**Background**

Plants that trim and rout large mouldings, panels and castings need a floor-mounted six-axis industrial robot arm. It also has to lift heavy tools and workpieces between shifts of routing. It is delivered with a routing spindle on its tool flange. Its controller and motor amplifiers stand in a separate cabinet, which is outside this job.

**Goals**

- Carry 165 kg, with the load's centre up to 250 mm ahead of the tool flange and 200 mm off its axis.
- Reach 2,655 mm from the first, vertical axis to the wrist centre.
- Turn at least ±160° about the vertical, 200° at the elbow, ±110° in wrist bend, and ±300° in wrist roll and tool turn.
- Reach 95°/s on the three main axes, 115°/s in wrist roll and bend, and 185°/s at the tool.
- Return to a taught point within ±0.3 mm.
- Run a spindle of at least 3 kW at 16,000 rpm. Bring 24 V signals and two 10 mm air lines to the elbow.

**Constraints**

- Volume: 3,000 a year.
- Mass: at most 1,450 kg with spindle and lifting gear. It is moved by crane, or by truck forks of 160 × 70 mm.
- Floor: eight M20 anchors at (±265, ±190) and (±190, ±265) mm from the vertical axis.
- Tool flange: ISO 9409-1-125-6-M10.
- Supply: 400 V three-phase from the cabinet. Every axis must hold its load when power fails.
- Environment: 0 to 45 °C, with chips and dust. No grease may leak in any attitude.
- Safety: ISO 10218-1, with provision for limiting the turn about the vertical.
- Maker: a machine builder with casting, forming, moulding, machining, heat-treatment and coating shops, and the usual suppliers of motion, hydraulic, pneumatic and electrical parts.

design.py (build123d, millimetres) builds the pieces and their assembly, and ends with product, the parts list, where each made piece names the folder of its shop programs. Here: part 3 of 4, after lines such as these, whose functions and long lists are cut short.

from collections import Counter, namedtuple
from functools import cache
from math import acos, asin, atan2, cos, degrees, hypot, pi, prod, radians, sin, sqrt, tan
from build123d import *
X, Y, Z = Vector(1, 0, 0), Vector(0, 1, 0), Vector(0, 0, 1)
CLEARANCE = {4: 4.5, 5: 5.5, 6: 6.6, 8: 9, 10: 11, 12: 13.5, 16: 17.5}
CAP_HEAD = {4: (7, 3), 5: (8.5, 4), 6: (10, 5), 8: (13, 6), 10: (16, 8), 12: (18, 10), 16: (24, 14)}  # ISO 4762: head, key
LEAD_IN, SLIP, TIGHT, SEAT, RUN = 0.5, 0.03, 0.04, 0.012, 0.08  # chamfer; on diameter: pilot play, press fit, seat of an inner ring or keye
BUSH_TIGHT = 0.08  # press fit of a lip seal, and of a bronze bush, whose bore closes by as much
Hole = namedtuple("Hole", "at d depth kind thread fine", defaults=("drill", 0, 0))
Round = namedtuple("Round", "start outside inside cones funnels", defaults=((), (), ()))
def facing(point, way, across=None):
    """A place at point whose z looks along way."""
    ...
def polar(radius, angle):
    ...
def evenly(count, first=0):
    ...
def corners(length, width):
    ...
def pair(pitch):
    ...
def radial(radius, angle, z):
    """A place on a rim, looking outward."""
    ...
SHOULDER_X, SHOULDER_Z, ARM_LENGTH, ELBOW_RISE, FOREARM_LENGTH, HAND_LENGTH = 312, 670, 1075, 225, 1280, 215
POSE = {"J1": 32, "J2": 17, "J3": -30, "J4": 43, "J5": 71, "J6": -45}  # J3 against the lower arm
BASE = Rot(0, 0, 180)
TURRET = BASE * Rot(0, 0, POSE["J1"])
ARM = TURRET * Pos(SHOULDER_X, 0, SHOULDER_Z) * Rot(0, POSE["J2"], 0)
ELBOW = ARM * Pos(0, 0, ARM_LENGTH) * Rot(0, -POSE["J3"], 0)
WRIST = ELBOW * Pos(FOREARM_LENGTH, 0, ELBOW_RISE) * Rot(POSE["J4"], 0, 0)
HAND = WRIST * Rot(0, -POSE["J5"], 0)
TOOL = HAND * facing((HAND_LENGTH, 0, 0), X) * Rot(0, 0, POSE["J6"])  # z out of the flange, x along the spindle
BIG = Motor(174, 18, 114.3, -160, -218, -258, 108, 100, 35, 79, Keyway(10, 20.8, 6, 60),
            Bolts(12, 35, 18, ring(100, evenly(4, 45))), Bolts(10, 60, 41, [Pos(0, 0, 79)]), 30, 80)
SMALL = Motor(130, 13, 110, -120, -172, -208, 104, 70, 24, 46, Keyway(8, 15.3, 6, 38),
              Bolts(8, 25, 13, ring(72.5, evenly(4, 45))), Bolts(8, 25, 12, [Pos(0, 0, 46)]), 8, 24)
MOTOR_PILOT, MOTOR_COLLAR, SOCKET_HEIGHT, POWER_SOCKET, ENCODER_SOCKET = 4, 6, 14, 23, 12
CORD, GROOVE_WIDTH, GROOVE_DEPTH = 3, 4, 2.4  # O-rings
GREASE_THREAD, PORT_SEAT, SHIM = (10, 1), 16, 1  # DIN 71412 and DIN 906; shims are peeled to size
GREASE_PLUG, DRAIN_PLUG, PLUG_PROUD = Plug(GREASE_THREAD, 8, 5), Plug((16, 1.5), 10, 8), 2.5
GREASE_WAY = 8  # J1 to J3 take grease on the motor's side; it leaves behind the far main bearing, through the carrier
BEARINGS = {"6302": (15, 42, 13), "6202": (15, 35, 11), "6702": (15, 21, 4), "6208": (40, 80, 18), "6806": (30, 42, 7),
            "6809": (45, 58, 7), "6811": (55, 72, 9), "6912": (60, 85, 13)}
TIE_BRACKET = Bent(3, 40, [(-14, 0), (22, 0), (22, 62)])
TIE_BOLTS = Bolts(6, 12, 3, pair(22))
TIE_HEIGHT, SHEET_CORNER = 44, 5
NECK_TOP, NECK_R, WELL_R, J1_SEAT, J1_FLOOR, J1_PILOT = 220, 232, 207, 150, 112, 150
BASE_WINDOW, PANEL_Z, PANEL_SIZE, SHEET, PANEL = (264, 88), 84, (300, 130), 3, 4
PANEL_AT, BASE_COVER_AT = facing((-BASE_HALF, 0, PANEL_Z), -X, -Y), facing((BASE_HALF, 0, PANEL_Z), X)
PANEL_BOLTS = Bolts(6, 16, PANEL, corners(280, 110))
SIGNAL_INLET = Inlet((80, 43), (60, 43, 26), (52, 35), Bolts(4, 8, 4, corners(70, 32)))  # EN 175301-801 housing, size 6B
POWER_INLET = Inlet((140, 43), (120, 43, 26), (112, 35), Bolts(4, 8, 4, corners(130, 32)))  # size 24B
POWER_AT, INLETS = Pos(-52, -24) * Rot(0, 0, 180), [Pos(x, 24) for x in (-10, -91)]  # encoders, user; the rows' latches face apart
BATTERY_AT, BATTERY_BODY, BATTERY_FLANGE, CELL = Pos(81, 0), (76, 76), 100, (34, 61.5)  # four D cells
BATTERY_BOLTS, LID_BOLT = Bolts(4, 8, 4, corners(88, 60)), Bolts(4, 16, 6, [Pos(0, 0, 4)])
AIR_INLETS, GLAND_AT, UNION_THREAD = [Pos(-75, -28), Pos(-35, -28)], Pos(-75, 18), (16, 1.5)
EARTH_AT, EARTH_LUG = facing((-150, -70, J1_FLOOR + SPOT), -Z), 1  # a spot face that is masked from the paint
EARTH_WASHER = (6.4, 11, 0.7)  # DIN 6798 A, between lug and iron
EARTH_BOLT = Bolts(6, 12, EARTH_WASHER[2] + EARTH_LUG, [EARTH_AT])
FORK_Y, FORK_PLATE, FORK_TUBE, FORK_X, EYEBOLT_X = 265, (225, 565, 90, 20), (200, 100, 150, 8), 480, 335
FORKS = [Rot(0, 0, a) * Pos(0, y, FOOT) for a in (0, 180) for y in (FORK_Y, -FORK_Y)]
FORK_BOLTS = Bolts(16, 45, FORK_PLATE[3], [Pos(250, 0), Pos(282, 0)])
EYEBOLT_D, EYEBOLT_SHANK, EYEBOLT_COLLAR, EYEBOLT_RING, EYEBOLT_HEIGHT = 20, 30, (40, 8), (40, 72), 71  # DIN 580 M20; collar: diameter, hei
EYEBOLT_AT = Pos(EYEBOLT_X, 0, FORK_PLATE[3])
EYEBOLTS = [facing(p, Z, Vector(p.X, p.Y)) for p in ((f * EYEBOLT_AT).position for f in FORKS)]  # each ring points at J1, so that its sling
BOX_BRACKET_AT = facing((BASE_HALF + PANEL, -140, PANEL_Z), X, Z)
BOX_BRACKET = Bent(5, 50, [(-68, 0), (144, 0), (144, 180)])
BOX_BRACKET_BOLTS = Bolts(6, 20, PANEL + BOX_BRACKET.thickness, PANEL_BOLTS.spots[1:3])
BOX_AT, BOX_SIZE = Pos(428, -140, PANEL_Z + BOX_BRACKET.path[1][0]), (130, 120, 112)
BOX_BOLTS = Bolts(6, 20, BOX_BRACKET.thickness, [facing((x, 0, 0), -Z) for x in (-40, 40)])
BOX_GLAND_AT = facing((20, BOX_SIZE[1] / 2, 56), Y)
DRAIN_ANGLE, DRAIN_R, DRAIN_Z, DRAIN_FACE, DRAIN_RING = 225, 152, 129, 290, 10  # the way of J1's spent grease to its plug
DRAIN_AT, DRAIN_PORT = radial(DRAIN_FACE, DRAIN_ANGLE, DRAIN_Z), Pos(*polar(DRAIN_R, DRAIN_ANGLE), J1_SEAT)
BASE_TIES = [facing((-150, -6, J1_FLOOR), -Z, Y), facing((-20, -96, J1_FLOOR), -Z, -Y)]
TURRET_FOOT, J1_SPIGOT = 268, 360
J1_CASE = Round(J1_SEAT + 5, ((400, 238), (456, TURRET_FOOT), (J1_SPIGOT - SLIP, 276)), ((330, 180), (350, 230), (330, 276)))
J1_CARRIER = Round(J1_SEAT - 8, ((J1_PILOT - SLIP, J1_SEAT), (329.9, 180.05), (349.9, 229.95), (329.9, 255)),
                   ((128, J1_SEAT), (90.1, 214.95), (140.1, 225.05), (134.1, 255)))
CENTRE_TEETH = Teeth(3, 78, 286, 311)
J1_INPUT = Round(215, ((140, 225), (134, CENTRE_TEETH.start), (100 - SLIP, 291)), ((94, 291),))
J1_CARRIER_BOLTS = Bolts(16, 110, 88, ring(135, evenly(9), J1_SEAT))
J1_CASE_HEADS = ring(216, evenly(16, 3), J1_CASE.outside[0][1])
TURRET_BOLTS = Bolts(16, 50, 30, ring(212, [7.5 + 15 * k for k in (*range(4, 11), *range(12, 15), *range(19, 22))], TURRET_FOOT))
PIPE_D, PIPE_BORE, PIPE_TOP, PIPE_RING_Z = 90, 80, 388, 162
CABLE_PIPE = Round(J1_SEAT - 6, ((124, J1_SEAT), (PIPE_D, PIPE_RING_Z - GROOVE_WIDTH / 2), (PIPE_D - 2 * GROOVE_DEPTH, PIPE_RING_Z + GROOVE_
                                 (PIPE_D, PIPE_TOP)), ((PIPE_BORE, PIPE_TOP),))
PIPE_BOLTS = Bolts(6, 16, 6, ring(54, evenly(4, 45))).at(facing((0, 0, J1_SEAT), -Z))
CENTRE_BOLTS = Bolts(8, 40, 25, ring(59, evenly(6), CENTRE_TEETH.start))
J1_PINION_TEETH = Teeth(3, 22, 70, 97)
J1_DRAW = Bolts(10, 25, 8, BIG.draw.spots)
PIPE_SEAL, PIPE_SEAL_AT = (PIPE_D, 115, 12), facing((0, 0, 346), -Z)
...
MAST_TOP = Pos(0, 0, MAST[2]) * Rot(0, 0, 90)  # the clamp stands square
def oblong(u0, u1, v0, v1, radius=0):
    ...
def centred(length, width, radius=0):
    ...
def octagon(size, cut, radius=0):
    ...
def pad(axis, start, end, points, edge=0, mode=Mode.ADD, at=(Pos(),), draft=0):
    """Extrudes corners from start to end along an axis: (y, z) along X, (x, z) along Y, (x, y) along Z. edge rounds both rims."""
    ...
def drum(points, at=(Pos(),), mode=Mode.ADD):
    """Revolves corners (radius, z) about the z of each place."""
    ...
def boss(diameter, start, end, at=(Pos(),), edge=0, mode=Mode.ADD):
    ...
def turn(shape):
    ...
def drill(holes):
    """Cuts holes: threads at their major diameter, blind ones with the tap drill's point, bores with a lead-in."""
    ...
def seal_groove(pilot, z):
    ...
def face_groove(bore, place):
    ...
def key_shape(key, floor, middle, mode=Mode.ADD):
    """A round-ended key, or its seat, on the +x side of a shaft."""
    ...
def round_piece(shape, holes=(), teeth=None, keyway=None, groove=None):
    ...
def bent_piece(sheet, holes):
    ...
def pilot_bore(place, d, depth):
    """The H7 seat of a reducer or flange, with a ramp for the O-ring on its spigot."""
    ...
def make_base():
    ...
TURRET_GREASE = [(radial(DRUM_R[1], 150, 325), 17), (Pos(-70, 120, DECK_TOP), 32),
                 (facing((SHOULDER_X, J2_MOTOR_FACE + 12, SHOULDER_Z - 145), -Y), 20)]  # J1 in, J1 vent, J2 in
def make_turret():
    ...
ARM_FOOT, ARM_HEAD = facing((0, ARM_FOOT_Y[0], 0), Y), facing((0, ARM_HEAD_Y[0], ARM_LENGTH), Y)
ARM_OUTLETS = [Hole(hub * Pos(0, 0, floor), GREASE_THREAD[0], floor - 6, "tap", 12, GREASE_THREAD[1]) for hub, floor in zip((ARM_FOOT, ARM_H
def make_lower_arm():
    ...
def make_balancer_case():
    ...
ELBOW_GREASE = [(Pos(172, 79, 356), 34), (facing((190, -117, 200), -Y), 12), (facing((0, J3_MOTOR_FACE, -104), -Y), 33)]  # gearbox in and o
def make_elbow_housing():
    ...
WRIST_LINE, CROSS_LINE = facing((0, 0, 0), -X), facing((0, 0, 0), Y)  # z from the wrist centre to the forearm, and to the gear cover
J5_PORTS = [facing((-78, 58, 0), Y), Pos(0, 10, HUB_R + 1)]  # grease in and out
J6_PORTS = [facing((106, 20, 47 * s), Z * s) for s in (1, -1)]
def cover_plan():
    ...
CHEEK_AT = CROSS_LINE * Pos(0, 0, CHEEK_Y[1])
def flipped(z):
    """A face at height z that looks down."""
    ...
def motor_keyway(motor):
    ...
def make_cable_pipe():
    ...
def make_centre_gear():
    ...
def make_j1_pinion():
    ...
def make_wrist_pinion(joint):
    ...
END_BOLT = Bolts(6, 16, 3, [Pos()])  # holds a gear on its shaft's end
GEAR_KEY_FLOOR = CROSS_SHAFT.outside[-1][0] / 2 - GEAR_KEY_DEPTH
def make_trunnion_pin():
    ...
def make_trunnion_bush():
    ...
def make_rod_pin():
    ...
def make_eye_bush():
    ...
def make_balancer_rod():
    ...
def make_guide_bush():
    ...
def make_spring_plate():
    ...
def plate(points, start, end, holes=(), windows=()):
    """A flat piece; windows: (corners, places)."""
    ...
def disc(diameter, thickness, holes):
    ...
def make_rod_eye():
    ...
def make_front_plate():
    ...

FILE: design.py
FORK_PLATE_HOLES = [*FORK_BOLTS.clear(), Hole(EYEBOLT_AT, EYEBOLT_D, FORK_PLATE[3], "tap through", FORK_PLATE[3])]


def make_fork_plate():
    start, end, width, thickness = FORK_PLATE
    return plate(oblong(start, end, -width / 2, width / 2, 8), 0, thickness, FORK_PLATE_HOLES)


def make_fork_pocket():
    width, height, length, wall = FORK_TUBE
    return plate(centred(width, height, 2 * wall), -length / 2, length / 2, windows=[(centred(width - 2 * wall, height - 2 * wall, wall), [Pos()])])


PANEL_FACE = Pos(0, 0, PANEL)


def unions(places):
    return [Hole(PANEL_FACE * p, UNION_THREAD[0], PANEL, "tap through", PANEL, UNION_THREAD[1]) for p in places]


CONNECTOR_PANEL_HOLES = [*SIGNAL_INLET.bolts.at(*INLETS).at(PANEL_FACE).tapped(PANEL), *POWER_INLET.bolts.at(PANEL_FACE * POWER_AT).tapped(PANEL),
                         *BATTERY_BOLTS.at(PANEL_FACE * BATTERY_AT).tapped(PANEL)]
BASE_COVER_HOLES = unions([*AIR_INLETS, GLAND_AT])
USER_PANEL_HOLES = [*SIGNAL_INLET.bolts.at(*USER_SOCKETS).at(PANEL_FACE).tapped(PANEL), *unions([*USER_PORTS, USER_OUTLET]),
                    *(Hole(PANEL_FACE * Pos(81, -25) * p, 4, PANEL, "tap through", PANEL) for p in pair(20))]


def make_connector_panel():
    return plate(centred(*PANEL_SIZE, 6), 0, PANEL, PANEL_BOLTS.clear() + CONNECTOR_PANEL_HOLES,
                 [(centred(*SIGNAL_INLET.cut, 2), INLETS), (centred(*POWER_INLET.cut, 2), [POWER_AT]), (centred(BATTERY_BODY[0] + 1, BATTERY_BODY[1] + 1, 4), [BATTERY_AT])])


def make_base_cover():
    return plate(centred(*PANEL_SIZE, 6), 0, PANEL, PANEL_BOLTS.clear() + BASE_COVER_HOLES)


def make_user_panel():
    return plate(centred(*USER_PANEL, 6), 0, PANEL, USER_PANEL_BOLTS.clear() + USER_PANEL_HOLES, [(centred(*SIGNAL_INLET.cut, 2), USER_SOCKETS)])


def make_harness_plate():
    return plate(centred(*ARM_PLATE, 12), 0, SHEET, ARM_PLATE_BOLTS.clear())


def make_deck_cover():
    return plate(oblong(*DECK_COVER, 8), 0, SHEET, DECK_COVER_BOLTS.clear())


def make_balancer_cap():
    return disc(CASE_CAP_D, SHEET, CASE_CAP_BOLTS.clear())


def make_wrist_cap():
    return disc(J5_CAP_D, SHEET, J5_CAP_BOLTS.clear())


def tie_eye(bracket):
    """The hole for a cable tie in a bracket's upright."""
    return [Hole(facing((bracket.path[1][0], 0, 24), X), 10, bracket.thickness)]


def make_tie_bracket():
    return bent_piece(TIE_BRACKET, TIE_BOLTS.clear() + tie_eye(TIE_BRACKET))


def make_box_bracket():
    feet = PANEL_BOLTS._replace(grip=BOX_BRACKET.thickness, spots=[Pos(s.position.Y, 0) for s in BOX_BRACKET_BOLTS.spots])
    return bent_piece(BOX_BRACKET, feet.clear() + BOX_BOLTS.at(BOX_BRACKET_AT.inverse() * BOX_AT).clear())


def make_turret_guard():
    return bent_piece(TURRET_GUARD, GUARD_BOLTS.clear())


def make_saddle():
    return bent_piece(SADDLE, SADDLE_BOLTS.clear())


def make_tie_plate():
    return bent_piece(TIE_PLATE, TIE_PLATE_BOLTS.clear() + [Hole(Pos(x, 0, -28), 10, 2) for x in (-13, 13)])


def make_elbow_guard():
    return bent_piece(ELBOW_GUARD, ELBOW_GUARD_BOLTS.at(ELBOW_GUARD_AT.inverse()).clear() + [Hole(Pos(102, y, 3), 9, 3) for y in (-46, 46)])


def make_cable_guide():
    return bent_piece(CABLE_GUIDE, GUIDE_PLATE_BOLTS.clear() + tie_eye(CABLE_GUIDE))


BUNDLE_NUTS = CLAMP_BOLTS.at(BUNDLE_CLAMP_AT * flipped(-BUNDLE_BRACKET.thickness)).spots


def make_bundle_bracket():
    return bent_piece(BUNDLE_BRACKET, BUNDLE_BOLTS.clear() + [Hole(p, CLEARANCE[CLAMP_BOLTS.size], BUNDLE_BRACKET.thickness) for p in BUNDLE_NUTS])


GASKET_HOLES = COVER_BOLTS.at(CHEEK_AT.inverse())._replace(grip=GASKET).clear()


def gasket_window():
    half = [(-50, 50, 48), (22, 50, 40), (46, 26, 6), (76, 56, 45), (156, 56, 54)]
    return half + [(x, -y, r) for x, y, r in half[::-1]]


def make_cover_gasket():
    return plate(cover_plan(), 0, GASKET, GASKET_HOLES, [(gasket_window(), [Pos()])])


# ================================================================ bought parts
def tube(bore, outside, start, end):
    with BuildPart() as piece:
        drum(oblong(bore / 2, outside / 2, start, end))
    return piece.part


def hexagon(across_flats):
    return [polar(across_flats / sqrt(3), a) for a in evenly(6)]


@cache
def make_screw(size, length):
    head, key = CAP_HEAD[size]
    with BuildPart() as screw:
        drum([(0, -length), (size / 2 - 0.6, -length), (size / 2, 0.6 - length), (size / 2, 0), (head / 2, 0), (head / 2, 0.9 * size), (0.44 * head, size), (0, size)])
        pad(Z, 0.45 * size, size, hexagon(key), mode=Mode.SUBTRACT)
    return screw.part


@cache
def make_bearing_ring(number, outer):
    """One ring; the inner one carries the row of balls."""
    bore, outside, width = BEARINGS[number]
    race, track, play = bore / 2 + 0.16 * (outside - bore), outside / 2 - 0.1 * (outside - bore), 0.03 if outer else 0
    balls = [(race + play, 0.25 * width - play), (track + play, 0.25 * width - play), (track + play, 0.75 * width + play), (race + play, 0.75 * width + play)]
    seat, eased = (outside / 2, outside / 2 - 0.3) if outer else (bore / 2, bore / 2 + 0.3)
    with BuildPart() as piece:
        drum([(seat, 0.3), (eased, 0), (race + play, 0), *balls, (race + play, width), (eased, width), (seat, width - 0.3)])
    return piece.part


@cache
def make_o_ring(bore):
    with BuildPart() as seal:
        Torus((bore + CORD) / 2, CORD / 2)
    return seal.part


def make_spring(name):
    spring = SPRINGS[name]
    return tube(spring.outside - 2 * spring.wire, spring.outside, 0, SPRING_ROOM - spring.seat + spring.socket)


def make_stop_nut(size, flats, height, collar, top):
    with BuildPart() as nut:  # ISO 7040
        pad(Z, 0, height, hexagon(flats))
        boss(collar, 0, top, edge=size / 8)
        drill([Hole(Pos(0, 0, top), size, top)])
    return nut.part


def make_set_screw():
    size, length = SET_SCREW
    with BuildPart() as screw:
        drum([(0, -length), (0.4 * size, -length), (size / 2, 0.1 * size - length), (size / 2, 0), (0, 0)])
        pad(Z, -size / 2, 0, hexagon(size / 2), mode=Mode.SUBTRACT)
    return screw.part


def make_washer(size):
    bore, outside, thickness = size
    return tube(bore, outside, 0, thickness)


def make_shim(number):
    outside = BEARINGS[number][1]
    return tube(outside - 8, outside - 0.2, 0, SHIM)


def make_dowel(d, length):
    with BuildPart() as dowel:
        boss(d, 0, length)
        chamfer(dowel.edges().filter_by(GeomType.CIRCLE), d / 10)
    return dowel.part


def make_lock_nut():
    with BuildPart() as nut:
        drum([(17.5, 0), (22, 0), (26, 2.3), (26, 8), (17.5, 8)])
        pad(Z, 0, 8, oblong(24, 28, -2.5, 2.5), mode=Mode.SUBTRACT, at=[Rot(0, 0, a) for a in evenly(4)])
    return nut.part


def make_key(key):
    with BuildPart() as piece:
        key_shape((key[0] + TIGHT / 2, *key[1:]), 0, 0)  # tight in the shaft, free in the hub
    return piece.part


def motor_sockets(motor):
    """Where the power and the encoder socket stand on a motor."""
    return (facing((motor.flange / 2 - 1, 0, (motor.stator + motor.brake) / 2), X), facing((motor.cap_size / 2, 0, (motor.brake + motor.cap) / 2), X))


def motor_body(motor):
    return octagon(motor.flange - 2, 0.3 * motor.flange, 6)


def motor_seal(motor):
    return round(motor.pilot) + 4


def make_motor_stator(motor):
    with BuildPart() as stator:
        pad(Z, -motor.plate, 0, octagon(motor.flange, 0.07 * motor.flange))
        pad(Z, motor.stator, -motor.plate, motor_body(motor))
        turn(Round(-1, ((motor.pilot - SLIP, MOTOR_PILOT),)))
        boss(motor.rotor + 2, motor.stator, -20, mode=Mode.SUBTRACT)
        boss(motor.shaft + 10.1, -20, MOTOR_PILOT, mode=Mode.SUBTRACT)
        face_groove(motor_seal(motor), Pos())
        drill(motor.bolts.at(flipped(0)).clear())
    return stator.part

def make_motor_rotor(motor):
    journal, key = motor.shaft + 10, motor.key
    with BuildPart() as rotor:
        turn(Round(motor.brake - 8, ((20, motor.brake + 14), (motor.rotor - 10, motor.brake + 22), (journal, motor.stator + 6),
                                     (motor.rotor, -28), (journal + 8, -20.05), (journal, MOTOR_COLLAR), (motor.shaft - 0.02, motor.shaft_end))))
        pad(Z, key.start + 6, key.end, oblong(0, key.reach - 0.3, -key.width / 2, key.width / 2))
        drill(motor.draw.tapped())
    return rotor.part


def make_motor_brake(motor):
    with BuildPart() as brake:
        pad(Z, motor.brake, motor.stator, motor_body(motor))
        chamfer(brake.edges().group_by(Axis.Z)[0], 4)
        pad(Z, 0, 3, centred(32, 32, 3), at=motor_sockets(motor)[:1])
        boss(POWER_SOCKET, 0, SOCKET_HEIGHT, motor_sockets(motor)[:1])
        boss(motor.shaft + 10.1, motor.brake, motor.stator, mode=Mode.SUBTRACT)
        boss(motor.rotor - 8, motor.brake + 13.8, motor.brake + 22.2, mode=Mode.SUBTRACT)
    return brake.part


def make_motor_encoder(motor):
    with BuildPart() as encoder:
        pad(Z, motor.cap, motor.brake, octagon(motor.cap_size, 0.27 * motor.cap_size, 8))
        fillet(encoder.edges().group_by(Axis.Z)[0], 5)
        boss(ENCODER_SOCKET, 0, SOCKET_HEIGHT, motor_sockets(motor)[1:])
        drum(oblong(36, motor.cap_size / 2 - 4, motor.cap + 4, motor.brake), mode=Mode.SUBTRACT)
        boss(20.2, motor.brake - 9, motor.brake, mode=Mode.SUBTRACT)
    return encoder.part


CASE_SEAL_Z, J1_SEAL_Z = -9, TURRET_FOOT + 4
J1_CASE_HOLES, J1_CARRIER_HOLES = TURRET_BOLTS.tapped(23), [*J1_CARRIER_BOLTS.clear(17), *PIPE_BOLTS.tapped(), pilot_bore(flipped(J1_SEAT), PIPE_D + 0.1, 20)]
J5_CAP_AT = Pos(0, 0, J5.case.outside[-1][1])
J4_OUTPUT_AT, J5_OUTPUT_AT, J6_OUTPUT_AT = Pos(0, 0, J4_OUTPUT), flipped(J5.carrier.outside[0][1]), Pos(0, 0, HAND_LENGTH + TOOL_FLANGE.start - J6_SEAT)
OUTPUT_HOLES = {"J2": J2.output_bolts.at(Pos(0, 0, J2_OUTPUT)).tapped(), "J3": J3.output_bolts.at(Pos(0, 0, J3_OUTPUT)).tapped(),
                "J4": J4.output_bolts.at(J4_OUTPUT_AT).tapped(), "J5": J5.output_bolts.at(J5_OUTPUT_AT).tapped(),
                "J6": [*J6.output_bolts.at(J6_OUTPUT_AT).tapped(), Hole(J6_OUTPUT_AT * CARRIER_DOWEL, SMALL_DOWEL[0], SMALL_DOWEL[1] / 2, "blind ream")]}


def make_j1_case():
    with BuildPart() as case:
        turn(J1_CASE)
        seal_groove(J1_SPIGOT, J1_SEAL_Z)
        boss(18, -12, 0, J1_CASE_HEADS)
        drill(J1_CASE_HOLES)
    return case.part


def make_reducer_case(reducer, pilot):
    with BuildPart() as case:
        turn(reducer.case)
        seal_groove(pilot, CASE_SEAL_Z)
        drill(reducer.case_bolts.clear())
    return case.part


def sealed_face(part, holes, ring_bore, place):
    """A reducer's part with threads and an O-ring groove in one face."""
    with BuildPart() as piece:
        add(part)
        face_groove(ring_bore, place)
        drill(holes)
    return piece.part


def make_j1_carrier():
    rim, z = J1_CARRIER.outside[1][0] / 2, 171
    ways = [Hole(radial(rim, DRAIN_ANGLE, z), GREASE_WAY, rim - DRAIN_R + 2, "blind"), Hole(DRAIN_PORT * flipped(0), GREASE_WAY + 0.5, z - J1_SEAT + 5, "blind")]
    return sealed_face(round_piece(J1_CARRIER), J1_CARRIER_HOLES + ways, DRAIN_RING, DRAIN_PORT * flipped(0))


def make_arm_carrier(reducer, holes, first):
    """Three ways between the groups of screws, the first at that angle, lead the grease to the middle of the output face."""
    (d, face), (_, end) = reducer.carrier.outside[-2:]
    z = face - 15
    ways = [Hole(Pos(0, 0, end), 2 * GREASE_WAY, end - z + 5), *(Hole(radial(d / 2, a, z), GREASE_WAY, d / 2 - 5) for a in evenly(3, first))]
    return sealed_face(round_piece(reducer.carrier), holes + ways, ARM_RING, Pos(0, 0, face))


def make_reducer_input(shape):
    with BuildPart() as shaft:
        turn(shape)
        key_shape(GEAR_KEY, GEAR_KEY_FLOOR, shape.start + INPUT_KEY_Z, Mode.SUBTRACT)
        drill(END_BOLT.at(flipped(shape.start)).tapped())
    return shaft.part


def make_lip_seal(size):
    bore, outside, width = (v / k for v, k in zip(size, (2, 2, 1)))
    wall, shell = (outside - bore) / 4, outside + BUSH_TIGHT / 2
    with BuildPart() as seal:
        drum([(shell, 0), (bore + wall, 0), (bore - 0.3, -0.65 * width), (bore + wall, -0.8 * width), (bore + 2 * wall, -width / 4),
              (outside - wall, -width / 4), (outside - wall, -width), (shell, -width)])
    return seal.part


def make_pipe_grommet():
    inner, outer = PIPE_BORE / 2, PIPE_D / 2 - 1  # stretched over the rim
    with BuildPart() as grommet:
        drum([(inner - 2, -8), (inner, -8), (inner, 0), (outer, 0), (outer, -8), (outer + 4, -8), (outer + 4, 4, 3), (inner - 2, 4, 4)])
    return grommet.part


def make_pipe_bush():
    inner = PIPE_BORE / 2 + 0.2  # squeezed into the pipe's lower mouth
    with BuildPart() as bush:
        drum([(inner - 2, 14), (inner, 14), (inner, 0), (inner + 7, 0), (inner + 7, -5, 2), (inner - 2, -5, 5)])
    return bush.part


def make_stop_pad(d, height, stud):
    with BuildPart() as buffer:
        boss(d, 0, height, edge=3)
        boss(stud, -stud - 2, 0)
    return buffer.part


def make_eyebolt():
    shank, collar, rim, (inside, outside) = EYEBOLT_D / 2, EYEBOLT_COLLAR[0] / 2, EYEBOLT_COLLAR[1], EYEBOLT_RING
    with BuildPart() as eyebolt:
        drum([(0, -EYEBOLT_SHANK), (shank, -EYEBOLT_SHANK), (shank, 0), (collar, 0), (collar, rim), (collar - 6, rim + 6), (0, rim + 6)])
        with Locations(Pos(0, 0, EYEBOLT_HEIGHT - outside / 2) * Rot(90, 0, 0)):
            Torus((outside + inside) / 4, (outside - inside) / 4)
    return eyebolt.part


def make_grease_nipple():
    with BuildPart() as nipple:
        drum([(0, -5.5), (5, -5.5), (5, 0), (3.6, 3), (2.4, 6), (3.25, 8), (2, 10), (0, 10)])
        pad(Z, 0, 3, hexagon(11))
    return nipple.part


def make_screw_plug(thread, length, key):
    with BuildPart() as plug:  # its taper of 1 in 16 is drawn parallel
        turn(Round(PLUG_PROUD - length, ((thread[0], PLUG_PROUD),)))
        pad(Z, PLUG_PROUD - length / 2, PLUG_PROUD, hexagon(key), mode=Mode.SUBTRACT)
    return plug.part


def make_union(bore, body, length):
    """A gland, air coupling or round socket with an M16 x 1.5 stud."""
    with BuildPart() as union:
        drum([(0, -8), (UNION_THREAD[0] / 2, -8), (UNION_THREAD[0] / 2, 0), (body / 2, 0), (body / 2, length, 2), (0, length)])
        pad(Z, 0, 5, hexagon(max(body, 19) + 1))
        boss(bore, -8, length, mode=Mode.SUBTRACT)
    return union.part


def make_panel_socket(inlet):
    length, width, height = inlet.body
    with BuildPart() as socket:
        pad(Z, 0, inlet.bolts.grip, centred(*inlet.flange, 4))
        pad(Z, 0, height, centred(length, width, 5))
        pad(Z, -12, 0, centred(inlet.cut[0] - 2, inlet.cut[1] - 2, 2))
        pad(Z, height - 12, height, centred(length - 8, width - 8, 2), mode=Mode.SUBTRACT)
        pad(X, 8 - length / 2, length / 2 - 8, [(width / 2 + y, z) for y, z in ((-1, 10), (12, 18), (12, 32), (8, 32), (8, 21), (-1, 15))])  # latch
        drill(inlet.bolts.clear())
    return socket.part


CELLS = corners(CELL[0] + 1.5, CELL[0] + 1.5)


def make_battery_case():
    with BuildPart() as case:
        pad(Z, 0, BATTERY_BOLTS.grip, centred(BATTERY_FLANGE, 84, 5))
        pad(Z, -CELL[1], 0, centred(*BATTERY_BODY, 5))
        boss(CELL[0] + 0.5, BATTERY_BOLTS.grip - CELL[1], 5, CELLS, mode=Mode.SUBTRACT)
        drill(BATTERY_BOLTS.clear() + LID_BOLT.tapped())
    return case.part


def make_junction_box():
    length, width, height = BOX_SIZE
    with BuildPart() as box:
        pad(Z, 0, height - 14, centred(length, width, 6))
        pad(Z, height - 14, height, centred(length + 4, width + 4, 8), edge=2)
        drill([*BOX_BOLTS.tapped(), Hole(BOX_GLAND_AT, UNION_THREAD[0], 10)])
    return box.part


def make_clamp_foot():
    with BuildPart() as foot:
        pad(Z, 0, CLAMP_BOLTS.grip, centred(26, 80, 6))
        pad(Z, 0, CLAMP_HEIGHT - 32, centred(26, 36, 4))
        drill(CLAMP_BOLTS.clear())
    return foot.part


def make_conduit_clamp():
    with BuildPart() as clamp:
        boss(24, CLAMP_HEIGHT - 32, CLAMP_HEIGHT - 20)
        drum([(CONDUIT / 2, -18, 1), (CONDUIT / 2 + 3, -18, 1), (CONDUIT / 2 + 9, -6, 3), (CONDUIT / 2 + 9, 6, 3), (CONDUIT / 2 + 3, 18, 1), (CONDUIT / 2, 18, 1)], [facing((0, 0, CLAMP_HEIGHT), X)])
        pad(Z, CONDUIT / 2 + 3, CONDUIT / 2 + 12, centred(12, 20, 3), at=[Pos(0, 0, CLAMP_HEIGHT) * Rot(-35, 0, 0)])  # latch
    return clamp.part


def make_spindle_body():
    back, front = SPINDLE_BODY
    with BuildPart() as spindle:
        pad(Z, back, front, centred(SPINDLE_SIDE, SPINDLE_SIDE, 10), edge=2, at=[SPINDLE_LINE])
        drum([(0, back - 22), (50, back - 22, 6), (52, back), (0, back)], [SPINDLE_LINE])
        drum([(0, back + 19.95), (31, back + 19.95), (31, front - 19.95), (20.05, front - 19.95), (20.05, front), (0, front)], [SPINDLE_LINE], Mode.SUBTRACT)
        drill(SPINDLE_BOLTS.tapped())
    return spindle.part


def make_spindle_nose():
    heads = corners(102, 102)
    with BuildPart() as nose:
        pad(Z, 0, 12, centred(SPINDLE_SIDE - 4, SPINDLE_SIDE - 4, 10), edge=2)
        drum([(0, 0), (52, 0), (52, 48, 5), (32, 54), (32, 74, 2), (0, 74)])
        drill([Hole(Pos(0, 0, 74), COLLET_THREAD[0] + 0.1, 74), *(Hole(p * Pos(0, 0, 12), 13, 6) for p in heads)])
        boss(CAP_HEAD[6][0], 6, 12, heads, edge=0.6)
        pad(Z, 9, 12, hexagon(CAP_HEAD[6][1]), mode=Mode.SUBTRACT, at=heads)
    return nose.part


def make_terminal_box():
    with BuildPart() as box:
        pad(Z, SPINDLE_FOOT + SPINDLE_SIDE, 226, oblong(0, 91, -50, 56, 8), edge=3)
        boss(POWER_SOCKET, 0, SOCKET_HEIGHT, SPINDLE_SOCKETS[:1])
        boss(ENCODER_SOCKET, 0, SOCKET_HEIGHT, SPINDLE_SOCKETS[1:])
    return box.part


def collet_taper(z):
    """A point of the 8 degree seat, DIN 6499 ER32; z from the nut's face."""
    return COLLET_D / 2 + (z - COLLET_GAUGE) * tan(radians(8)), z


def collet_cone(z):
    """A point of the 30 degree cone that the nut presses on."""
    return collet_taper(-9)[0] - (z + 7) * tan(radians(30)), z


def make_spindle_rotor():
    back, front = (z - SPINDLE_NOSE for z in SPINDLE_BODY)
    shaft = COLLET_THREAD[0] / 2
    with BuildPart() as rotor:
        drum([(0, back + 20), (30, back + 20), (30, front - 20), (shaft, front - 20), (shaft, COLLET_GAUGE), collet_taper(COLLET_GAUGE), collet_taper(-44), (0, -44)])
    return rotor.part


def make_collet():
    bore = (CUTTER_D - TIGHT) / 2
    with BuildPart() as collet:
        drum([(bore, -40), collet_taper(-40), collet_taper(-9), collet_cone(-7), collet_cone(0), (bore, 0)])
        for start, angle in ((-40, 0), (-35, 30)):
            pad(Z, start, start + 35, oblong(0, COLLET_D, -0.4, 0.4), mode=Mode.SUBTRACT, at=[Rot(0, 0, a) for a in evenly(6, angle)])
    return collet.part


def make_collet_nut():
    thread = COLLET_THREAD[0] / 2
    with BuildPart() as nut:
        drum([(thread, -23), (25, -23, 1), (25, 0, 3), collet_cone(0), collet_cone(-9), (thread, -9)])
        pad(Z, -9, 0, oblong(21, 26, -3, 3), mode=Mode.SUBTRACT, at=[Rot(0, 0, a) for a in evenly(6)])
    return nut.part


def make_cutter():
    with BuildPart() as cutter:
        boss(CUTTER_D, -38, 50)
        pad(Z, 18, 50, oblong(0, 6, 1.5, 6), mode=Mode.SUBTRACT, at=[Pos(), Rot(0, 0, 180)])
    return cutter.part


# ================================================================ wiring
# Supplies; all but the cells come from the controller's cabinet, which holds their breaker and fuses:
#   400 V three-phase from one amplifier to each motor (J1 to J3 14 A over a work cycle and 16 A at stall torque, J4 to J6 6 A),
#     power inlet, one cable with its earth core a motor; pins 1 to 12 are 40 A contacts for J1 to J3, pins 13 to 36 are 16 A contacts
#   90 V from the brake relay to each brake (0.6 A), two cores of the same cable; the emergency stop drops amplifiers and brakes
#   5 V and serial data to each encoder (0.3 A), encoder inlet, one screened cable a motor
#   6 V from the four cells, through the fuse in their case, to each encoder's turn counter, the third pair of the same cable
#   24 V and signals for the tool (1 A), user inlet, to the sockets under the elbow; the spindle's thermistor plugs in there
#   400 V three-phase from the inverter to the spindle (7 A), junction box, one screened cable
# The motor cables' jackets begin above J1: their cores pass that axis loose in the sleeve, and so bear its twist.
def point(frame, *local):
    return [round(v, 3) for v in (frame * Pos(*local)).position]


def way(frame, local=Z):
    return [round(v, 7) for v in (frame * Pos(Vector(local).normalized())).position - frame.position]


M23_PINS = (1, 2, 6, "PE", 4, 5)  # U, V, W, earth and brake on the 5 + PE power insert
MAIN_AXES, WRIST_AXES = ("J1", "J2", "J3"), ("J4", "J5", "J6")
MOTORS = {"J1": TURRET * J1_MOTOR_AT, "J2": TURRET * J2_MOTOR_AT, "J3": ELBOW * J3_MOTOR_AT, **{j: ELBOW * WRIST_MOTOR_AT[j] for j in WRIST_AXES}}
TIES = [*(BASE * p for p in BASE_TIES), *(TURRET * p for p in TURRET_TIES), *(ELBOW * p for p in ELBOW_TIES)]
CLAMP_FEET = [ELBOW * ELBOW_CLAMP_AT, ELBOW * SHAFT_LINE * PAD_PLANE * BUNDLE_CLAMP_AT, TOOL * MAST_AT * MAST_TOP]
CLAMPS = [foot * Rot(0, 0, a) for foot, a in zip(CLAMP_FEET, CLAMP_SWIVELS)]


def harnesses():
    panel, cover, user = BASE * PANEL_AT * PANEL_FACE, BASE * BASE_COVER_AT * PANEL_FACE, ELBOW * USER_PANEL_AT * PANEL_FACE

    def end(on, by, place, **more):
        return {"on": on, "by": by, "at": point(place), "out": way(place), **more}

    def inlet(on, socket, place, poles=24, amps=10):
        return end(on, f"heavy-duty {poles}", place * flipped(-12), drawn=socket, amps=amps, keyed="coding pins")

    def tie(number, bundle, along=Y):
        place = TIES[number - 1]
        return {"tie": f"Tie bracket-{number}", "at": point(place, TIE_BRACKET.path[1][0] + bundle / 2, 0, TIE_HEIGHT), "along": way(place, along)}

    def run(start, length, frame, points, finish, cover=None):
        via = [start, length, *(point(frame, *p) for p in points), finish]
        return {"via": via, "cover": cover} if cover else via

    def strip(body, place):
        return {"by": "strip", "body": body, "at": point(place), "along": way(place)}

    def cable(kind, start, finish, cores, first=1, pins=range(1, 11)):
        return {"kind": kind, "from": start, "to": finish,
                "cores": [[net, str(first + k), str(pins[k]), colour, amps] for k, (net, colour, amps) in enumerate(cores)]}

    def phases(name, amps, earth="PE"):
        return [(f"{name} U", "brown", amps), (f"{name} V", "black", amps), (f"{name} W", "grey", amps), (earth, "green-yellow", 0)]

    ends = {"power": inlet("Connector panel-1", "Power socket-1", panel * POWER_AT, 37, 16),
            **{name: inlet("Connector panel-1", f"Panel socket-{k + 1}", panel * INLETS[k]) for k, name in enumerate(("encoders", "user"))},
            "battery": end("Battery case-1", "Micro-Fit 2x6", panel * BATTERY_AT * flipped(-CELL[1]), row=way(BASE, Y)),
            "earth": end("Base-1", "ring M6", BASE * facing(EARTH_AT.position - Z * EARTH_WASHER[2], Vector(-1, 1, 0), -Z), row=way(BASE, -Z)),
            "box": end("Cable gland-2", "ferrule", BASE * BOX_AT * BOX_GLAND_AT * Pos(0, 0, 25), pitch=2),
            **{f"air in {k}": end(f"Air coupling-{k}", "fitting", cover * p * flipped(-8)) for k, p in enumerate(AIR_INLETS, 1)},
            **{f"air out {k}": end(f"Air coupling-{k + 2}", "fitting", user * p * flipped(-8)) for k, p in enumerate(USER_PORTS, 1)},
            **{f"tool {k}": inlet("User panel-1", f"Panel socket-{k + 2}", user * p) for k, p in enumerate(USER_SOCKETS, 1)},
            "sensor socket": end("Sensor socket-1", "solder", user * USER_OUTLET * flipped(-8), pitch=3),
            "sensor plug": end("Sensor socket-1", "M12 4", user * USER_OUTLET * Pos(0, 0, SOCKET_HEIGHT)),
            "spindle": end("Terminal box-1", "M23 6", TOOL * SPINDLE_SOCKETS[0] * Pos(0, 0, SOCKET_HEIGHT)),
            "thermistor": end("Terminal box-1", "M12 4", TOOL * SPINDLE_SOCKETS[1] * Pos(0, 0, SOCKET_HEIGHT), exit=way(TOOL, Y)),
            "motor jackets": strip("turret", TURRET * RISER_TIE_AT * facing((43, 0, TIE_HEIGHT), Y) * Pos(0, 0, -26)),
            "encoder jackets": strip("base", BASE * facing((-245, 0, 108), X))}
    sensor = [("PTC+", "brown", 0.01), ("PTC-", "blue", 0.01)]
    cables = [cable("4x1.5 screened robot cable", "box", "spindle", phases("spindle", 7), pins=M23_PINS),
              cable("4x0.25 screened robot cable", "user", "sensor socket", sensor, 21), cable("4x0.25 screened robot cable", "sensor plug", "thermistor", sensor),
              *(cable("10x0.25 screened robot cable", "user", f"tool {k}",
                      [("+24V", "red", 1), ("0V", "blue", 1), *((f"{kind} {n}", "white", 0.1) for n in range(1, 9))], 10 * k - 9) for k, kind in ((1, "input"), (2, "output"))),
              *({"kind": "black PU hose", "d": 10, "from": f"air in {k}", "to": f"air out {k}"} for k in (1, 2))]
    wires = [["PE", "power.37", "earth.1", "4 mm2 green-yellow"]]
    for k, (j, place) in enumerate(MOTORS.items()):
        kind, motor, size, across, amps = ("Main", BIG, 4, 12, 14) if j in MAIN_AXES else ("Wrist", SMALL, 1.5, 9, 6)
        angled = way(place, -Y if j in MAIN_AXES else -Z)
        for name, part, plug, socket in zip(("power", "encoder"), ("brake", "encoder"), ("M23 6", "M12 8"), motor_sockets(motor)):
            ends[f"{j} {name}"] = end(f"{kind} {part}-{k % 3 + 1}", plug, place * socket * Pos(0, 0, SOCKET_HEIGHT), exit=angled, keyed="by label and length")
        pins = [*range(4 * k + 1, 4 * k + 5), 13 + 2 * k, 14 + 2 * k] if j in MAIN_AXES else range(6 * k + 1, 6 * k + 7)
        power, brake = phases(j, amps, f"{j} PE"), [(f"{j} brake+", "red 0.5 mm2", 0.6), (f"{j} brake-", "blue 0.5 mm2", 0.6)]
        supply = [(f"{j} +5V", "red 0.5 mm2", 0.3), (f"{j} 0V", "blue 0.5 mm2", 0.3)]
        signal = [(f"{j} data+", "green", 0.02), (f"{j} data-", "yellow", 0.02), (f"{j} +6V", "brown", 0.01), (f"{j} 0V cells", "white", 0.01)]
        sources = [*(f"encoders.{4 * k + n}" for n in range(1, 5)), f"battery.{k + 1}", f"battery.{k + 7}"]
        cables += [{**cable(f"6x{size} robot cable", "motor jackets", f"{j} power", power + brake, 6 * k + 1, M23_PINS), "d": across},
                   {**cable("6x0.25 screened robot cable, twisted pairs", "encoder jackets", f"{j} encoder", supply + signal, 6 * k + 1), "d": 6.5}]
        for n, (net, colour, load) in enumerate(power + brake):
            wires.append([net, f"power.{pins[n]}", f"motor jackets.{6 * k + n + 1}", f"{size} mm2 " * (n < len(power)) + f"{colour} flex 600 V", load])
        for n, (net, colour, load) in enumerate(supply + signal):
            wires.append([net, sources[n], f"encoder jackets.{6 * k + n + 1}", "0.25 mm2 " * (n >= len(supply)) + f"{colour} flex", load])
    holds = {"base": tie(1, 42), "floor": tie(2, 20), "shoulder": tie(3, 37, (0, -1, 1)), "axis": tie(4, 42, -Y), "riser": tie(5, 42), "deck": tie(6, 37),
             "elbow back": tie(7, 29), "elbow under": tie(8, 24),
             "gland": {"by": "Cable gland-1", "at": point(cover * GLAND_AT, 0, 0, 12), "along": way(cover)},
             **{name: {"tie": f"Tie plate-{k + 1}", "at": point(ARM * TIE_PLATES[k], 0, 0, -9), "along": way(ARM)} for k, name in enumerate(("arm top", "arm foot"))},
             "guard": {"tie": "Elbow guard-1", "at": point(ELBOW * ELBOW_GUARD_AT, 108, 0, -19), "along": way(ELBOW, Y)},
             "guide": {"tie": "Cable guide-1", "at": point(ELBOW * CABLE_GUIDE_AT, 7, 0, 50), "along": way(ELBOW, X)},
             "wrist motors": {"at": point(ELBOW, -150, 60, 330), "along": way(ELBOW, (0.3, -1, 1))},
             "apron": {"at": point(ELBOW, 120, -10, -125), "along": way(ELBOW, (2, -2, 3))},
             **{f"clamp {k}": {"by": f"Conduit clamp-{k}", "at": point(c, 0, 0, CLAMP_HEIGHT), "along": way(c, X)} for k, c in enumerate(CLAMPS, 1)}}
    conduit = "conduit 29"
    runs = [
        # inside the base, with slack to draw the panels off
        run("power", 198, BASE, [(-228, 96, 62)], "base", "sleeve"),
        ["user", 208, "base"], ["encoder jackets", 115, "base"],
        run("encoders", 100, BASE, [(-270, 40, 112)], "encoder jackets", "twisted"),
        run("battery", 210, BASE, [(-215, -60, 70), (-240, -25, 60), (-280, -15, 80)], "encoder jackets", "tape"),
        run("earth", 210, BASE, [(-215, -10, 95), (-205, 35, 72)], "base"),
        run("box", 390, BASE, [(448, 10, 270), (440, 10, 160), (400, -70, 104)], "gland"),
        ["gland", 352, "floor"], run("air in 1", 350, BASE, [(165, -38, 64)], "floor"), run("air in 2", 362, BASE, [(170, -10, 64)], "floor"),
        run("floor", 440, BASE, [(-75, -130, 62), (-150, -100, 40), (-235, -25, 32), (-222, 35, 60)], "base", "ties"),
        # straight up the J1 axis, which takes the twist, and over an arch to the motors of J1 and J2
        run("base", 925, BASE, [(-50, 24, 70), (5, 0, 150), (5, -8, 390), (12, -20, 640)], "axis", "sleeve"),
        run("axis", 305, TURRET, [(57, -96, ARCH_Z + 95)], "motor jackets", "sleeve"), run("motor jackets", 26, TURRET, [], "riser", "sleeve"),
        run("riser", 380, TURRET, [(105, -215, 640)], "J1 power"), run("riser", 310, TURRET, [(85, -200, 670)], "J1 encoder"),
        run("riser", 475, TURRET, [(105, -200, 620), (140, -225, 530)], "J2 power"), run("riser", 410, TURRET, [(135, -230, 650), (175, -265, 575)], "J2 encoder"),
        # along the deck and under its cover, below the swing of the balancer and its crank
        run("riser", 580, TURRET, [(105, -150, 600), (90, -110, 450), (78, -20, 404)], "deck", "sleeve"),
        run("deck", 320, TURRET, [(76, 150, 398), (98, 245, 398)], "shoulder", "sleeve"),
        # loops over J2 and J3
        run("shoulder", 665, TURRET, [(254, 330, 547), (314, 330, 654), (380, 350, 775), (428, 360, 850)], "arm foot", "sleeve"),
        run("arm foot", 440, ARM, [], "arm top", "sleeve"),
        run("arm top", 830, ARM, [(45, 392, 865), (-45, 400, 920), (0, 390, 1005), (178, 380, 1075)], "guard", "sleeve"),
        # round the elbow
        run("guard", 300, ELBOW, [(195, 182, 260)], "guide", "sleeve"), run("guide", 260, ELBOW, [(-120, 145, 255)], "wrist motors", "sleeve"),
        ["wrist motors", 200, "J5 power"], ["wrist motors", 175, "J5 encoder"], ["wrist motors", 150, "J6 power"], ["wrist motors", 100, "J6 encoder"],
        run("guide", 350, ELBOW, [(-140, 115, 210)], "J4 power"), run("guide", 385, ELBOW, [(-180, 110, 205)], "J4 encoder"),
        run("guide", 330, ELBOW, [(-105, 125, 220), (-160, 60, 135)], "elbow back", "sleeve"),
        run("elbow back", 350, ELBOW, [(-195, 0, -70), (-160, -85, -90)], "J3 power"), run("elbow back", 440, ELBOW, [(-195, -10, -90), (-130, -135, -90)], "J3 encoder"),
        run("elbow back", 370, ELBOW, [(-165, 53, -105)], "elbow under", "sleeve"), run("elbow under", 180, ELBOW, [], "apron", "sleeve"),
        ["apron", 215, "tool 1"], ["apron", 205, "tool 2"], ["apron", 200, "air out 1"], ["apron", 180, "air out 2"], ["apron", 165, "sensor socket"],
        # to the spindle
        run("guard", 595, ELBOW, [(215, 185, 320), (170, 215, 430), (150, 150, 490), (115, 30, 450)], "clamp 1", "conduit 17"),
        run("sensor plug", 985, ELBOW, [(380, -40, -75), (380, -155, -75), (330, -215, 20), (170, -175, 300), (110, -60, 405)], "clamp 1", "conduit 10"),
        run("clamp 1", 560, ELBOW, [(442, 16, 447), (602, 37, 541)], "clamp 2", conduit),
        run("clamp 2", 2020, ELBOW, [(900, 170, 700), (1060, 405, 765), (1225, 635, 710), (1385, 670, 490), (1370, 430, 360), (1250, 190, 465)], "clamp 3", conduit),
        run("clamp 3", 262, TOOL, [(45, 280, 145), (45, 197, 197)], "spindle", "conduit 17"), run("clamp 3", 430, TOOL, [(60, 290, 170), (75, 150, 260)], "thermistor")]
    return [{"name": "Arm", "after": "Elbow guard-1", "ends": ends, "holds": holds, "runs": runs, "wires": wires, "cables": cables}]


# ================================================================ assembly
def mesh(direction, angle, count, mate_count):
    """The angle of a gear that lies in a direction from its mate, which stands at angle."""
    return direction + 180 + (180 + (direction - angle) * count) / mate_count


if __name__ == "__main__":
    counted, fixings = Counter(), {}

    def screws(name, frame, bolts):
        """The screws of one pattern; their names and direction are kept for the order of assembly."""
        piece, places = f"Screw M{bolts.size}x{bolts.length}", [frame * s * Pos(0, 0, bolts.grip) for s in bolts.spots]
        fixings[name] = [f"{piece}-{counted[piece] + k + 1}" for k in range(len(places))], places, bolts.length
        counted[piece] += len(places)
        return [p * make_screw(bolts.size, bolts.length) for p in places]

    def copies(piece, places):
        return [p * piece for p in places]

    # places of the drive trains
    main, small, motor = MAIN_AXES, WRIST_AXES, MOTORS
    line, rod = ELBOW * SHAFT_LINE, BALANCER * Pos(0, 0, ROD_OUT)
    front, pads = BALANCER * Pos(0, 0, CASE_FRONT), line * PAD_PLANE
    shaft_angle = {"J4": POSE["J4"], "J5": POSE["J4"] + 180, "J6": POSE["J4"]}
    shaft = {j: line * Rot(0, 0, shaft_angle[j]) for j in small}

    rotor = {**motor, "J1": TURRET * facing(J1_MOTOR_AT.position, -Z) * Rot(0, 0, -mesh(J1_MOTOR_ANGLE, 0, CENTRE_TEETH.count, J1_PINION_TEETH.count)),
             **{j: motor[j] * Rot(0, 0, mesh(MOTOR_ANGLE[j], shaft_angle[j], WHEEL_COUNT, PINION_COUNT) - SOCKET_ANGLE[j]) for j in small}}
    j5_bevel_shaft, j6_bevel_shaft = (WRIST * facing((0, 0, 0), -X, side) for side in (-Y, Y))
    j5_bevel = WRIST * facing((0, 0, 0), -Y, -X) * Rot(0, 0, 180 / LARGE_BEVEL.count)
    first_angle = 180 + 180 / SMALL_BEVEL.count + POSE["J5"]
    second_angle = mesh(0, first_angle, *(t.count for t in CROSS_TEETH))
    cross = [HAND * CROSS_LINE * Rot(0, 0, first_angle), HAND * CROSS_LINE * Pos(CROSS_CENTRES, 0) * Rot(0, 0, second_angle)]
    j6_bevel = HAND * facing((CROSS_CENTRES, 0, 0), X) * Rot(0, 0, 180 / SMALL_BEVEL.count - second_angle)
    case = {"J2": TURRET * J2_AT, "J3": ELBOW * J3_AT, "J4": line * Pos(0, 0, J4_SEAT), "J5": HAND * J5_AT, "J6": HAND * J6_AT}
    bearing_places = {"6806": [line * Pos(0, 0, z) for z in (WHEELS["J6"].start, WHEELS["J5"].start)], "6809": [line * Pos(0, 0, WHEELS["J4"].start)],
                      "6912": [line * Pos(0, 0, GEARBOX_FRONT - 8)], "6208": [j5_bevel_shaft * Pos(0, 0, z) for z in (95, 172)],
                      "6202": [j5_bevel_shaft * Pos(0, 0, LARGE_BEVEL.recess)], "6702": [j5_bevel_shaft * Pos(0, 0, 234)],
                      "6302": [c * Pos(0, 0, z) for c in cross for z in (SLEEVE.start, SLEEVE.inside[1][1])], "6811": [cross[0] * Pos(0, 0, 73)]}

    def rings(number, outer):
        return copies(make_bearing_ring(number, outer), bearing_places[number])

    # places of panels and fittings
    panel, base_cover, user_panel = BASE * PANEL_AT, BASE * BASE_COVER_AT, ELBOW * USER_PANEL_AT
    battery, chuck = panel * PANEL_FACE * BATTERY_AT, TOOL * SPINDLE_LINE * Pos(0, 0, SPINDLE_NOSE)
    turret_ports, elbow_ports = [TURRET * p for p, _ in TURRET_GREASE], [ELBOW * p for p, _ in ELBOW_GREASE]
    nipples = [*turret_ports[::2], *elbow_ports[::2], *(TURRET * t * Pos(0, 0, TRUNNION_BOLTS.grip) for t in TRUNNIONS),
               ARM * ROD_PIN_AT * Pos(0, 0, ROD_PIN.outside[-1][1]), line * J4_PORTS[0]]
    gear_cover, spring_floor, guide = HAND * Pos(0, GASKET_SQUEEZED, 0), rod * Pos(0, 0, SPRING_FLOOR), front * Pos(0, 0, FRONT_PLATE)
    spring_seats = {name: spring_floor * Pos(0, 0, spring.seat) for name, spring in SPRINGS.items()}
    plugs = [turret_ports[1], *(ARM * h.at for h in ARM_OUTLETS), elbow_ports[1], line * J4_PORTS[1],
             *(WRIST * p for p in J5_PORTS), *(HAND * p for p in J6_PORTS)]
    drains = [BASE * DRAIN_AT, *(gear_cover * p for p in COVER_PLUGS)]
    set_screws = [WRIST * SET_SCREW_AT, HAND * Pos(CROSS_CENTRES, 0) * SET_SCREW_AT]
    panel_nuts = [sheet * p * flipped(0) for sheet, spots in ((base_cover, [*AIR_INLETS, GLAND_AT]), (user_panel, [*USER_PORTS, USER_OUTLET])) for p in spots]
    washers = [*(c * Pos(0, 0, CROSS_TEETH[0].end) for c in cross), j5_bevel * flipped(LARGE_BEVEL.recess), j6_bevel * flipped(SMALL_BEVEL.recess)]
    shaft_keys = [shaft[j] * Pos(r - SHAFT_KEY_DEPTH, 0, z) for j in small for r, z in SHAFT_KEYS[j]]
    j5_input, j6_input = j5_bevel * Pos(0, 0, -RING_Y[0]), j6_bevel * Pos(0, 0, J6_SEAT - CROSS_CENTRES)
    gear_keys = [p * Pos(GEAR_KEY_FLOOR, 0, z) for p, z in (*((c, CROSS_KEY_Z) for c in cross), (j5_input, J5_INPUT.start + INPUT_KEY_Z), (j6_input, J6_INPUT.start + INPUT_KEY_Z))]
    mesh_shims = [p * Pos(0, 0, gear.outside[0][1])
                  for p, gear in (*((c, CROSS_SHAFT) for c in cross), (j5_bevel, J5_BEVEL), (j6_bevel, J6_BEVEL), (j6_bevel_shaft, J6_BEVEL_SHAFT))]
    stop_pads, elbow_pads = [TURRET * STOP_AT, TURRET * BACK_STOP_AT], [ARM * p for p in ELBOW_PADS]

    def seal_pair(size, back, ahead):
        """Two lip seals on the shaft line, each open toward its own grease room."""
        return copies(make_lip_seal(size), [line * Pos(0, 0, back), line * flipped(ahead)])

    assembly = Compound(children=[
        BASE * make_base(),  # Base-1
        *copies(make_fork_plate(), [BASE * f for f in FORKS]),  # Fork plate
        *copies(make_fork_pocket(), [BASE * f * facing((FORK_X, 0, FORK_PLATE[3] + FORK_TUBE[1] / 2), Y) for f in FORKS]),  # Fork pocket
        *copies(make_eyebolt(), [BASE * p for p in EYEBOLTS]),  # Eyebolt
        *[s for k, f in enumerate(FORKS) for s in screws(f"fork {k + 1}", BASE * f, FORK_BOLTS)],  # Screw M16x45
        panel * make_connector_panel(),  # Connector panel-1
        *screws("panel", panel, PANEL_BOLTS),  # Screw M6x16
        panel * PANEL_FACE * POWER_AT * make_panel_socket(POWER_INLET),  # Power socket-1
        *screws("power inlet", panel * PANEL_FACE * POWER_AT, POWER_INLET.bolts),  # Screw M4x8
        *copies(make_panel_socket(SIGNAL_INLET), [panel * PANEL_FACE * p for p in INLETS] + [user_panel * PANEL_FACE * p for p in USER_SOCKETS]),  # Panel socket
        *screws("inlets", panel * PANEL_FACE, SIGNAL_INLET.bolts.at(*INLETS)),  # Screw M4x8
        battery * make_battery_case(),  # Battery case-1
        *copies(disc(*CELL, ()), [battery * c * Pos(0, 0, BATTERY_BOLTS.grip - CELL[1]) for c in CELLS]),  # Backup cell
        battery * plate(centred(*BATTERY_BODY, 5), BATTERY_BOLTS.grip, 10, LID_BOLT.clear()),  # Battery lid-1
        *screws("battery lid", battery, LID_BOLT),  # Screw M4x16
        *screws("battery", battery, BATTERY_BOLTS),  # Screw M4x8
        base_cover * make_base_cover(),  # Base cover-1
        *screws("base cover", base_cover, PANEL_BOLTS._replace(spots=PANEL_BOLTS.spots[::3])),  # Screw M6x16
        *copies(make_union(8, *AIR_COUPLING), [base_cover * PANEL_FACE * p for p in AIR_INLETS] + [user_panel * PANEL_FACE * p for p in USER_PORTS]),  # Air coupling
        *copies(round_piece(DUST_CAP), [user_panel * PANEL_FACE * p for p in USER_PORTS]),  # Dust cap
        *copies(make_union(8.6, 21, 25), [base_cover * PANEL_FACE * GLAND_AT, BASE * BOX_AT * BOX_GLAND_AT]),  # Cable gland
        *copies(plate(hexagon(19), 0, 3, [Hole(Pos(0, 0, 3), UNION_THREAD[0], 3)]), panel_nuts),  # Panel nut
        BASE * BOX_BRACKET_AT * make_box_bracket(),  # Box bracket-1
        *screws("box bracket", base_cover, BOX_BRACKET_BOLTS),  # Screw M6x20
        BASE * BOX_AT * make_junction_box(),  # Junction box-1
        *screws("box", BASE * BOX_AT, BOX_BOLTS),  # Screw M6x20
        BASE * EARTH_AT * make_washer(EARTH_WASHER),  # Earth washer-1
        *screws("earth", BASE, EARTH_BOLT),  # Screw M6x12
        *copies(make_tie_bracket(), TIES),  # Tie bracket
        *[s for k, t in enumerate(TIES) for s in screws(f"tie {k + 1}", t, TIE_BOLTS)],  # Screw M6x12

        BASE * make_j1_carrier(),  # J1 carrier-1
        BASE * DRAIN_PORT * Pos(0, 0, GROOVE_DEPTH / 2) * make_o_ring(DRAIN_RING),  # Drain O-ring-1
        *copies(make_screw_plug(*DRAIN_PLUG), drains),  # Drain plug
        TURRET * make_j1_case(),  # J1 case-1
        TURRET * round_piece(J1_INPUT, CENTRE_BOLTS.tapped()),  # J1 input-1
        TURRET * Pos(0, 0, J1_SEAL_Z) * make_o_ring(J1_SPIGOT - 5),  # J1 O-ring-1
        *screws("J1 carrier", BASE, J1_CARRIER_BOLTS),  # Screw M16x110
        BASE * make_cable_pipe(),  # Cable pipe-1
        BASE * Pos(0, 0, PIPE_RING_Z) * make_o_ring(PIPE_D - 5),  # Pipe O-ring-1
        BASE * Pos(0, 0, PIPE_TOP) * make_pipe_grommet(),  # Pipe grommet-1
        BASE * Pos(0, 0, CABLE_PIPE.start) * make_pipe_bush(),  # Pipe bush-1
        *screws("pipe", BASE, PIPE_BOLTS),  # Screw M6x16
        TURRET * make_centre_gear(),  # Centre gear-1
        *screws("centre gear", TURRET, CENTRE_BOLTS),  # Screw M8x40
        rotor["J1"] * make_j1_pinion(),  # J1 pinion-1
        TURRET * make_turret(),  # Turret-1
        *screws("turret", TURRET, TURRET_BOLTS),  # Screw M16x50
        TURRET * PIPE_SEAL_AT * flipped(-PIPE_SEAL[2]) * make_lip_seal(PIPE_SEAL),  # Pipe seal-1
        *copies(make_stop_pad(*STOP_PAD), stop_pads),  # Stop pad
        TURRET * DECK_COVER_AT * make_deck_cover(),  # Deck cover-1
        *screws("deck cover", TURRET * DECK_COVER_AT, DECK_COVER_BOLTS),  # Screw M6x12
        TURRET * TURRET_GUARD_AT * make_turret_guard(),  # Turret guard-1
        *screws("turret guard", TURRET * TURRET_GUARD_AT, GUARD_BOLTS),  # Screw M8x16

        *copies(make_motor_stator(BIG), [motor[j] for j in main]),  # Main stator
        *copies(make_motor_rotor(BIG), [rotor[j] for j in main]),  # Main rotor
        *copies(make_motor_brake(BIG), [motor[j] for j in main]),  # Main brake
        *copies(make_motor_encoder(BIG), [motor[j] for j in main]),  # Main encoder
        *copies(make_o_ring(motor_seal(BIG)), [motor[j] * Pos(0, 0, -GROOVE_DEPTH / 2) for j in main]),  # Main O-ring
        *[s for j in main for s in screws(f"{j} motor", motor[j] * flipped(0), BIG.bolts)],  # Screw M12x35
        *screws("J1 draw", rotor["J1"], J1_DRAW),  # Screw M10x25
        *[s for j in main[1:] for s in screws(f"{j} draw", rotor[j], BIG.draw)],  # Screw M10x60
        *copies(make_motor_stator(SMALL), [motor[j] for j in small]),  # Wrist stator
        *copies(make_motor_rotor(SMALL), [rotor[j] for j in small]),  # Wrist rotor
        *copies(make_motor_brake(SMALL), [motor[j] for j in small]),  # Wrist brake
        *copies(make_motor_encoder(SMALL), [motor[j] for j in small]),  # Wrist encoder
        *copies(make_o_ring(motor_seal(SMALL)), [motor[j] * Pos(0, 0, -GROOVE_DEPTH / 2) for j in small]),  # Wrist O-ring
        *[s for j in small for s in screws(f"{j} motor", motor[j] * flipped(0), SMALL.bolts)],  # Screw M8x25
        *[s for j in small for s in screws(f"{j} draw", rotor[j], SMALL.draw)],  # Screw M8x25

        case["J2"] * make_reducer_case(J2, J2_PILOT),  # J2 case-1
        ARM * ARM_FOOT * Pos(0, 0, -J2_OUTPUT) * make_arm_carrier(J2, OUTPUT_HOLES["J2"], 90),  # J2 carrier-1
        *copies(make_o_ring(ARM_RING), [ARM * hub * Pos(0, 0, -GROOVE_DEPTH / 2) for hub in (ARM_FOOT, ARM_HEAD)]),  # Arm O-ring
        rotor["J2"] * round_piece(INPUT_GEAR, keyway=motor_keyway(BIG)),  # J2 input-1
        case["J2"] * Pos(0, 0, CASE_SEAL_Z) * make_o_ring(J2_PILOT - 5),  # J2 O-ring-1
        *screws("J2 case", case["J2"], J2.case_bolts),  # Screw M12x40
        ARM * make_lower_arm(),  # Lower arm-1
        *screws("J2 output", ARM * ARM_FOOT, J2.output_bolts),  # Screw M16x65
        *copies(make_stop_pad(*ELBOW_PAD), elbow_pads),  # Elbow stop pad
        ARM * ARM_PLATE_AT * make_harness_plate(),  # Harness plate-1
        *screws("harness plate", ARM * ARM_PLATE_AT, ARM_PLATE_BOLTS),  # Screw M8x16
        *copies(make_saddle(), [ARM * p for p in SADDLES]),  # Saddle
        *screws("saddles", ARM, SADDLE_BOLTS.at(*SADDLES)),  # Screw M8x16
        *copies(make_tie_plate(), [ARM * p for p in TIE_PLATES]),  # Tie plate
        *screws("tie plates", ARM, TIE_PLATE_BOLTS.at(*TIE_PLATES)),  # Screw M8x16

        BALANCER * make_balancer_case(),  # Balancer case-1
        *copies(make_trunnion_bush(), [BALANCER * p for p in CASE_PIVOTS]),  # Trunnion bush
        *copies(make_washer(THRUST_SHIM), [TURRET * s for s in THRUST_SEATS]),  # Thrust shim
        *copies(make_trunnion_pin(), [TURRET * t for t in TRUNNIONS]),  # Trunnion pin
        *[s for k, t in enumerate(TRUNNIONS) for s in screws(f"trunnion {k + 1}", TURRET * t, TRUNNION_BOLTS)],  # Screw M8x20
        BALANCER * CASE_CAP_AT * make_balancer_cap(),  # Balancer cap-1
        *screws("balancer cap", BALANCER * CASE_CAP_AT, CASE_CAP_BOLTS),  # Screw M6x12
        front * make_front_plate(),  # Front plate-1
        *screws("front plate", front, FRONT_BOLTS),  # Screw M12x45
        guide * make_guide_bush(),  # Guide bush-1
        *copies(make_washer(LINER), [guide * Pos(0, 0, z) for z in LINER_STARTS]),  # Rod liner
        guide * flipped(GUIDE_BUSH.inside[2][1]) * make_lip_seal(WIPER),  # Rod wiper-1
        *screws("guide bush", guide, GUIDE_BOLTS),  # Screw M6x16
        rod * make_balancer_rod(),  # Balancer rod-1
        spring_floor * make_spring_plate(),  # Spring plate-1
        spring_floor * flipped(PLATE_BACK) * make_stop_nut(24, 36, 21.5, 33.8, 28.7),  # Rod nut-1
        spring_seats["Outer spring"] * make_spring("Outer spring"),  # Outer spring-1
        spring_seats["Second spring"] * make_spring("Second spring"),  # Second spring-1
        spring_seats["Third spring"] * make_spring("Third spring"),  # Third spring-1
        spring_seats["Inner spring"] * make_spring("Inner spring"),  # Inner spring-1
        rod * Rot(90, 0, 0) * make_rod_eye(),  # Rod eye-1
        rod * Rot(90, 0, 0) * make_eye_bush(),  # Eye bush-1
        ARM * ROD_PIN_AT * make_rod_pin(),  # Rod pin-1
        *screws("rod pin", ARM * ROD_PIN_AT, ROD_PIN_BOLTS),  # Screw M6x12

        case["J3"] * make_reducer_case(J3, J3_PILOT),  # J3 case-1
        ARM * ARM_HEAD * Pos(0, 0, -J3_OUTPUT) * make_arm_carrier(J3, OUTPUT_HOLES["J3"], 30),  # J3 carrier-1
        rotor["J3"] * round_piece(INPUT_GEAR, keyway=motor_keyway(BIG)),  # J3 input-1
        case["J3"] * Pos(0, 0, CASE_SEAL_Z) * make_o_ring(J3_PILOT - 5),  # J3 O-ring-1
        *screws("J3 case", case["J3"], J3.case_bolts),  # Screw M12x40
        *screws("J3 output", ARM * ARM_HEAD, J3.output_bolts),  # Screw M12x55
        ELBOW * make_elbow_housing(),  # Elbow housing-1
        user_panel * make_user_panel(),  # User panel-1
        *screws("user panel", user_panel, USER_PANEL_BOLTS),  # Screw M6x16
        *screws("user sockets", user_panel * PANEL_FACE, SIGNAL_INLET.bolts.at(*USER_SOCKETS)),  # Screw M4x8
        user_panel * PANEL_FACE * USER_OUTLET * make_union(8, 15, SOCKET_HEIGHT),  # Sensor socket-1
        ELBOW * ELBOW_GUARD_AT * make_elbow_guard(),  # Elbow guard-1
        *screws("elbow guard", ELBOW, ELBOW_GUARD_BOLTS),  # Screw M8x16
        *copies(make_cable_guide(), [ELBOW * p for p in CABLE_GUIDES]),  # Cable guide
        *screws("cable guide", ELBOW * CABLE_GUIDE_AT, GUIDE_PLATE_BOLTS),  # Screw M6x16

        rotor["J4"] * make_wrist_pinion("J4"),  # J4 pinion-1
        rotor["J5"] * make_wrist_pinion("J5"),  # J5 pinion-1
        rotor["J6"] * make_wrist_pinion("J6"),  # J6 pinion-1
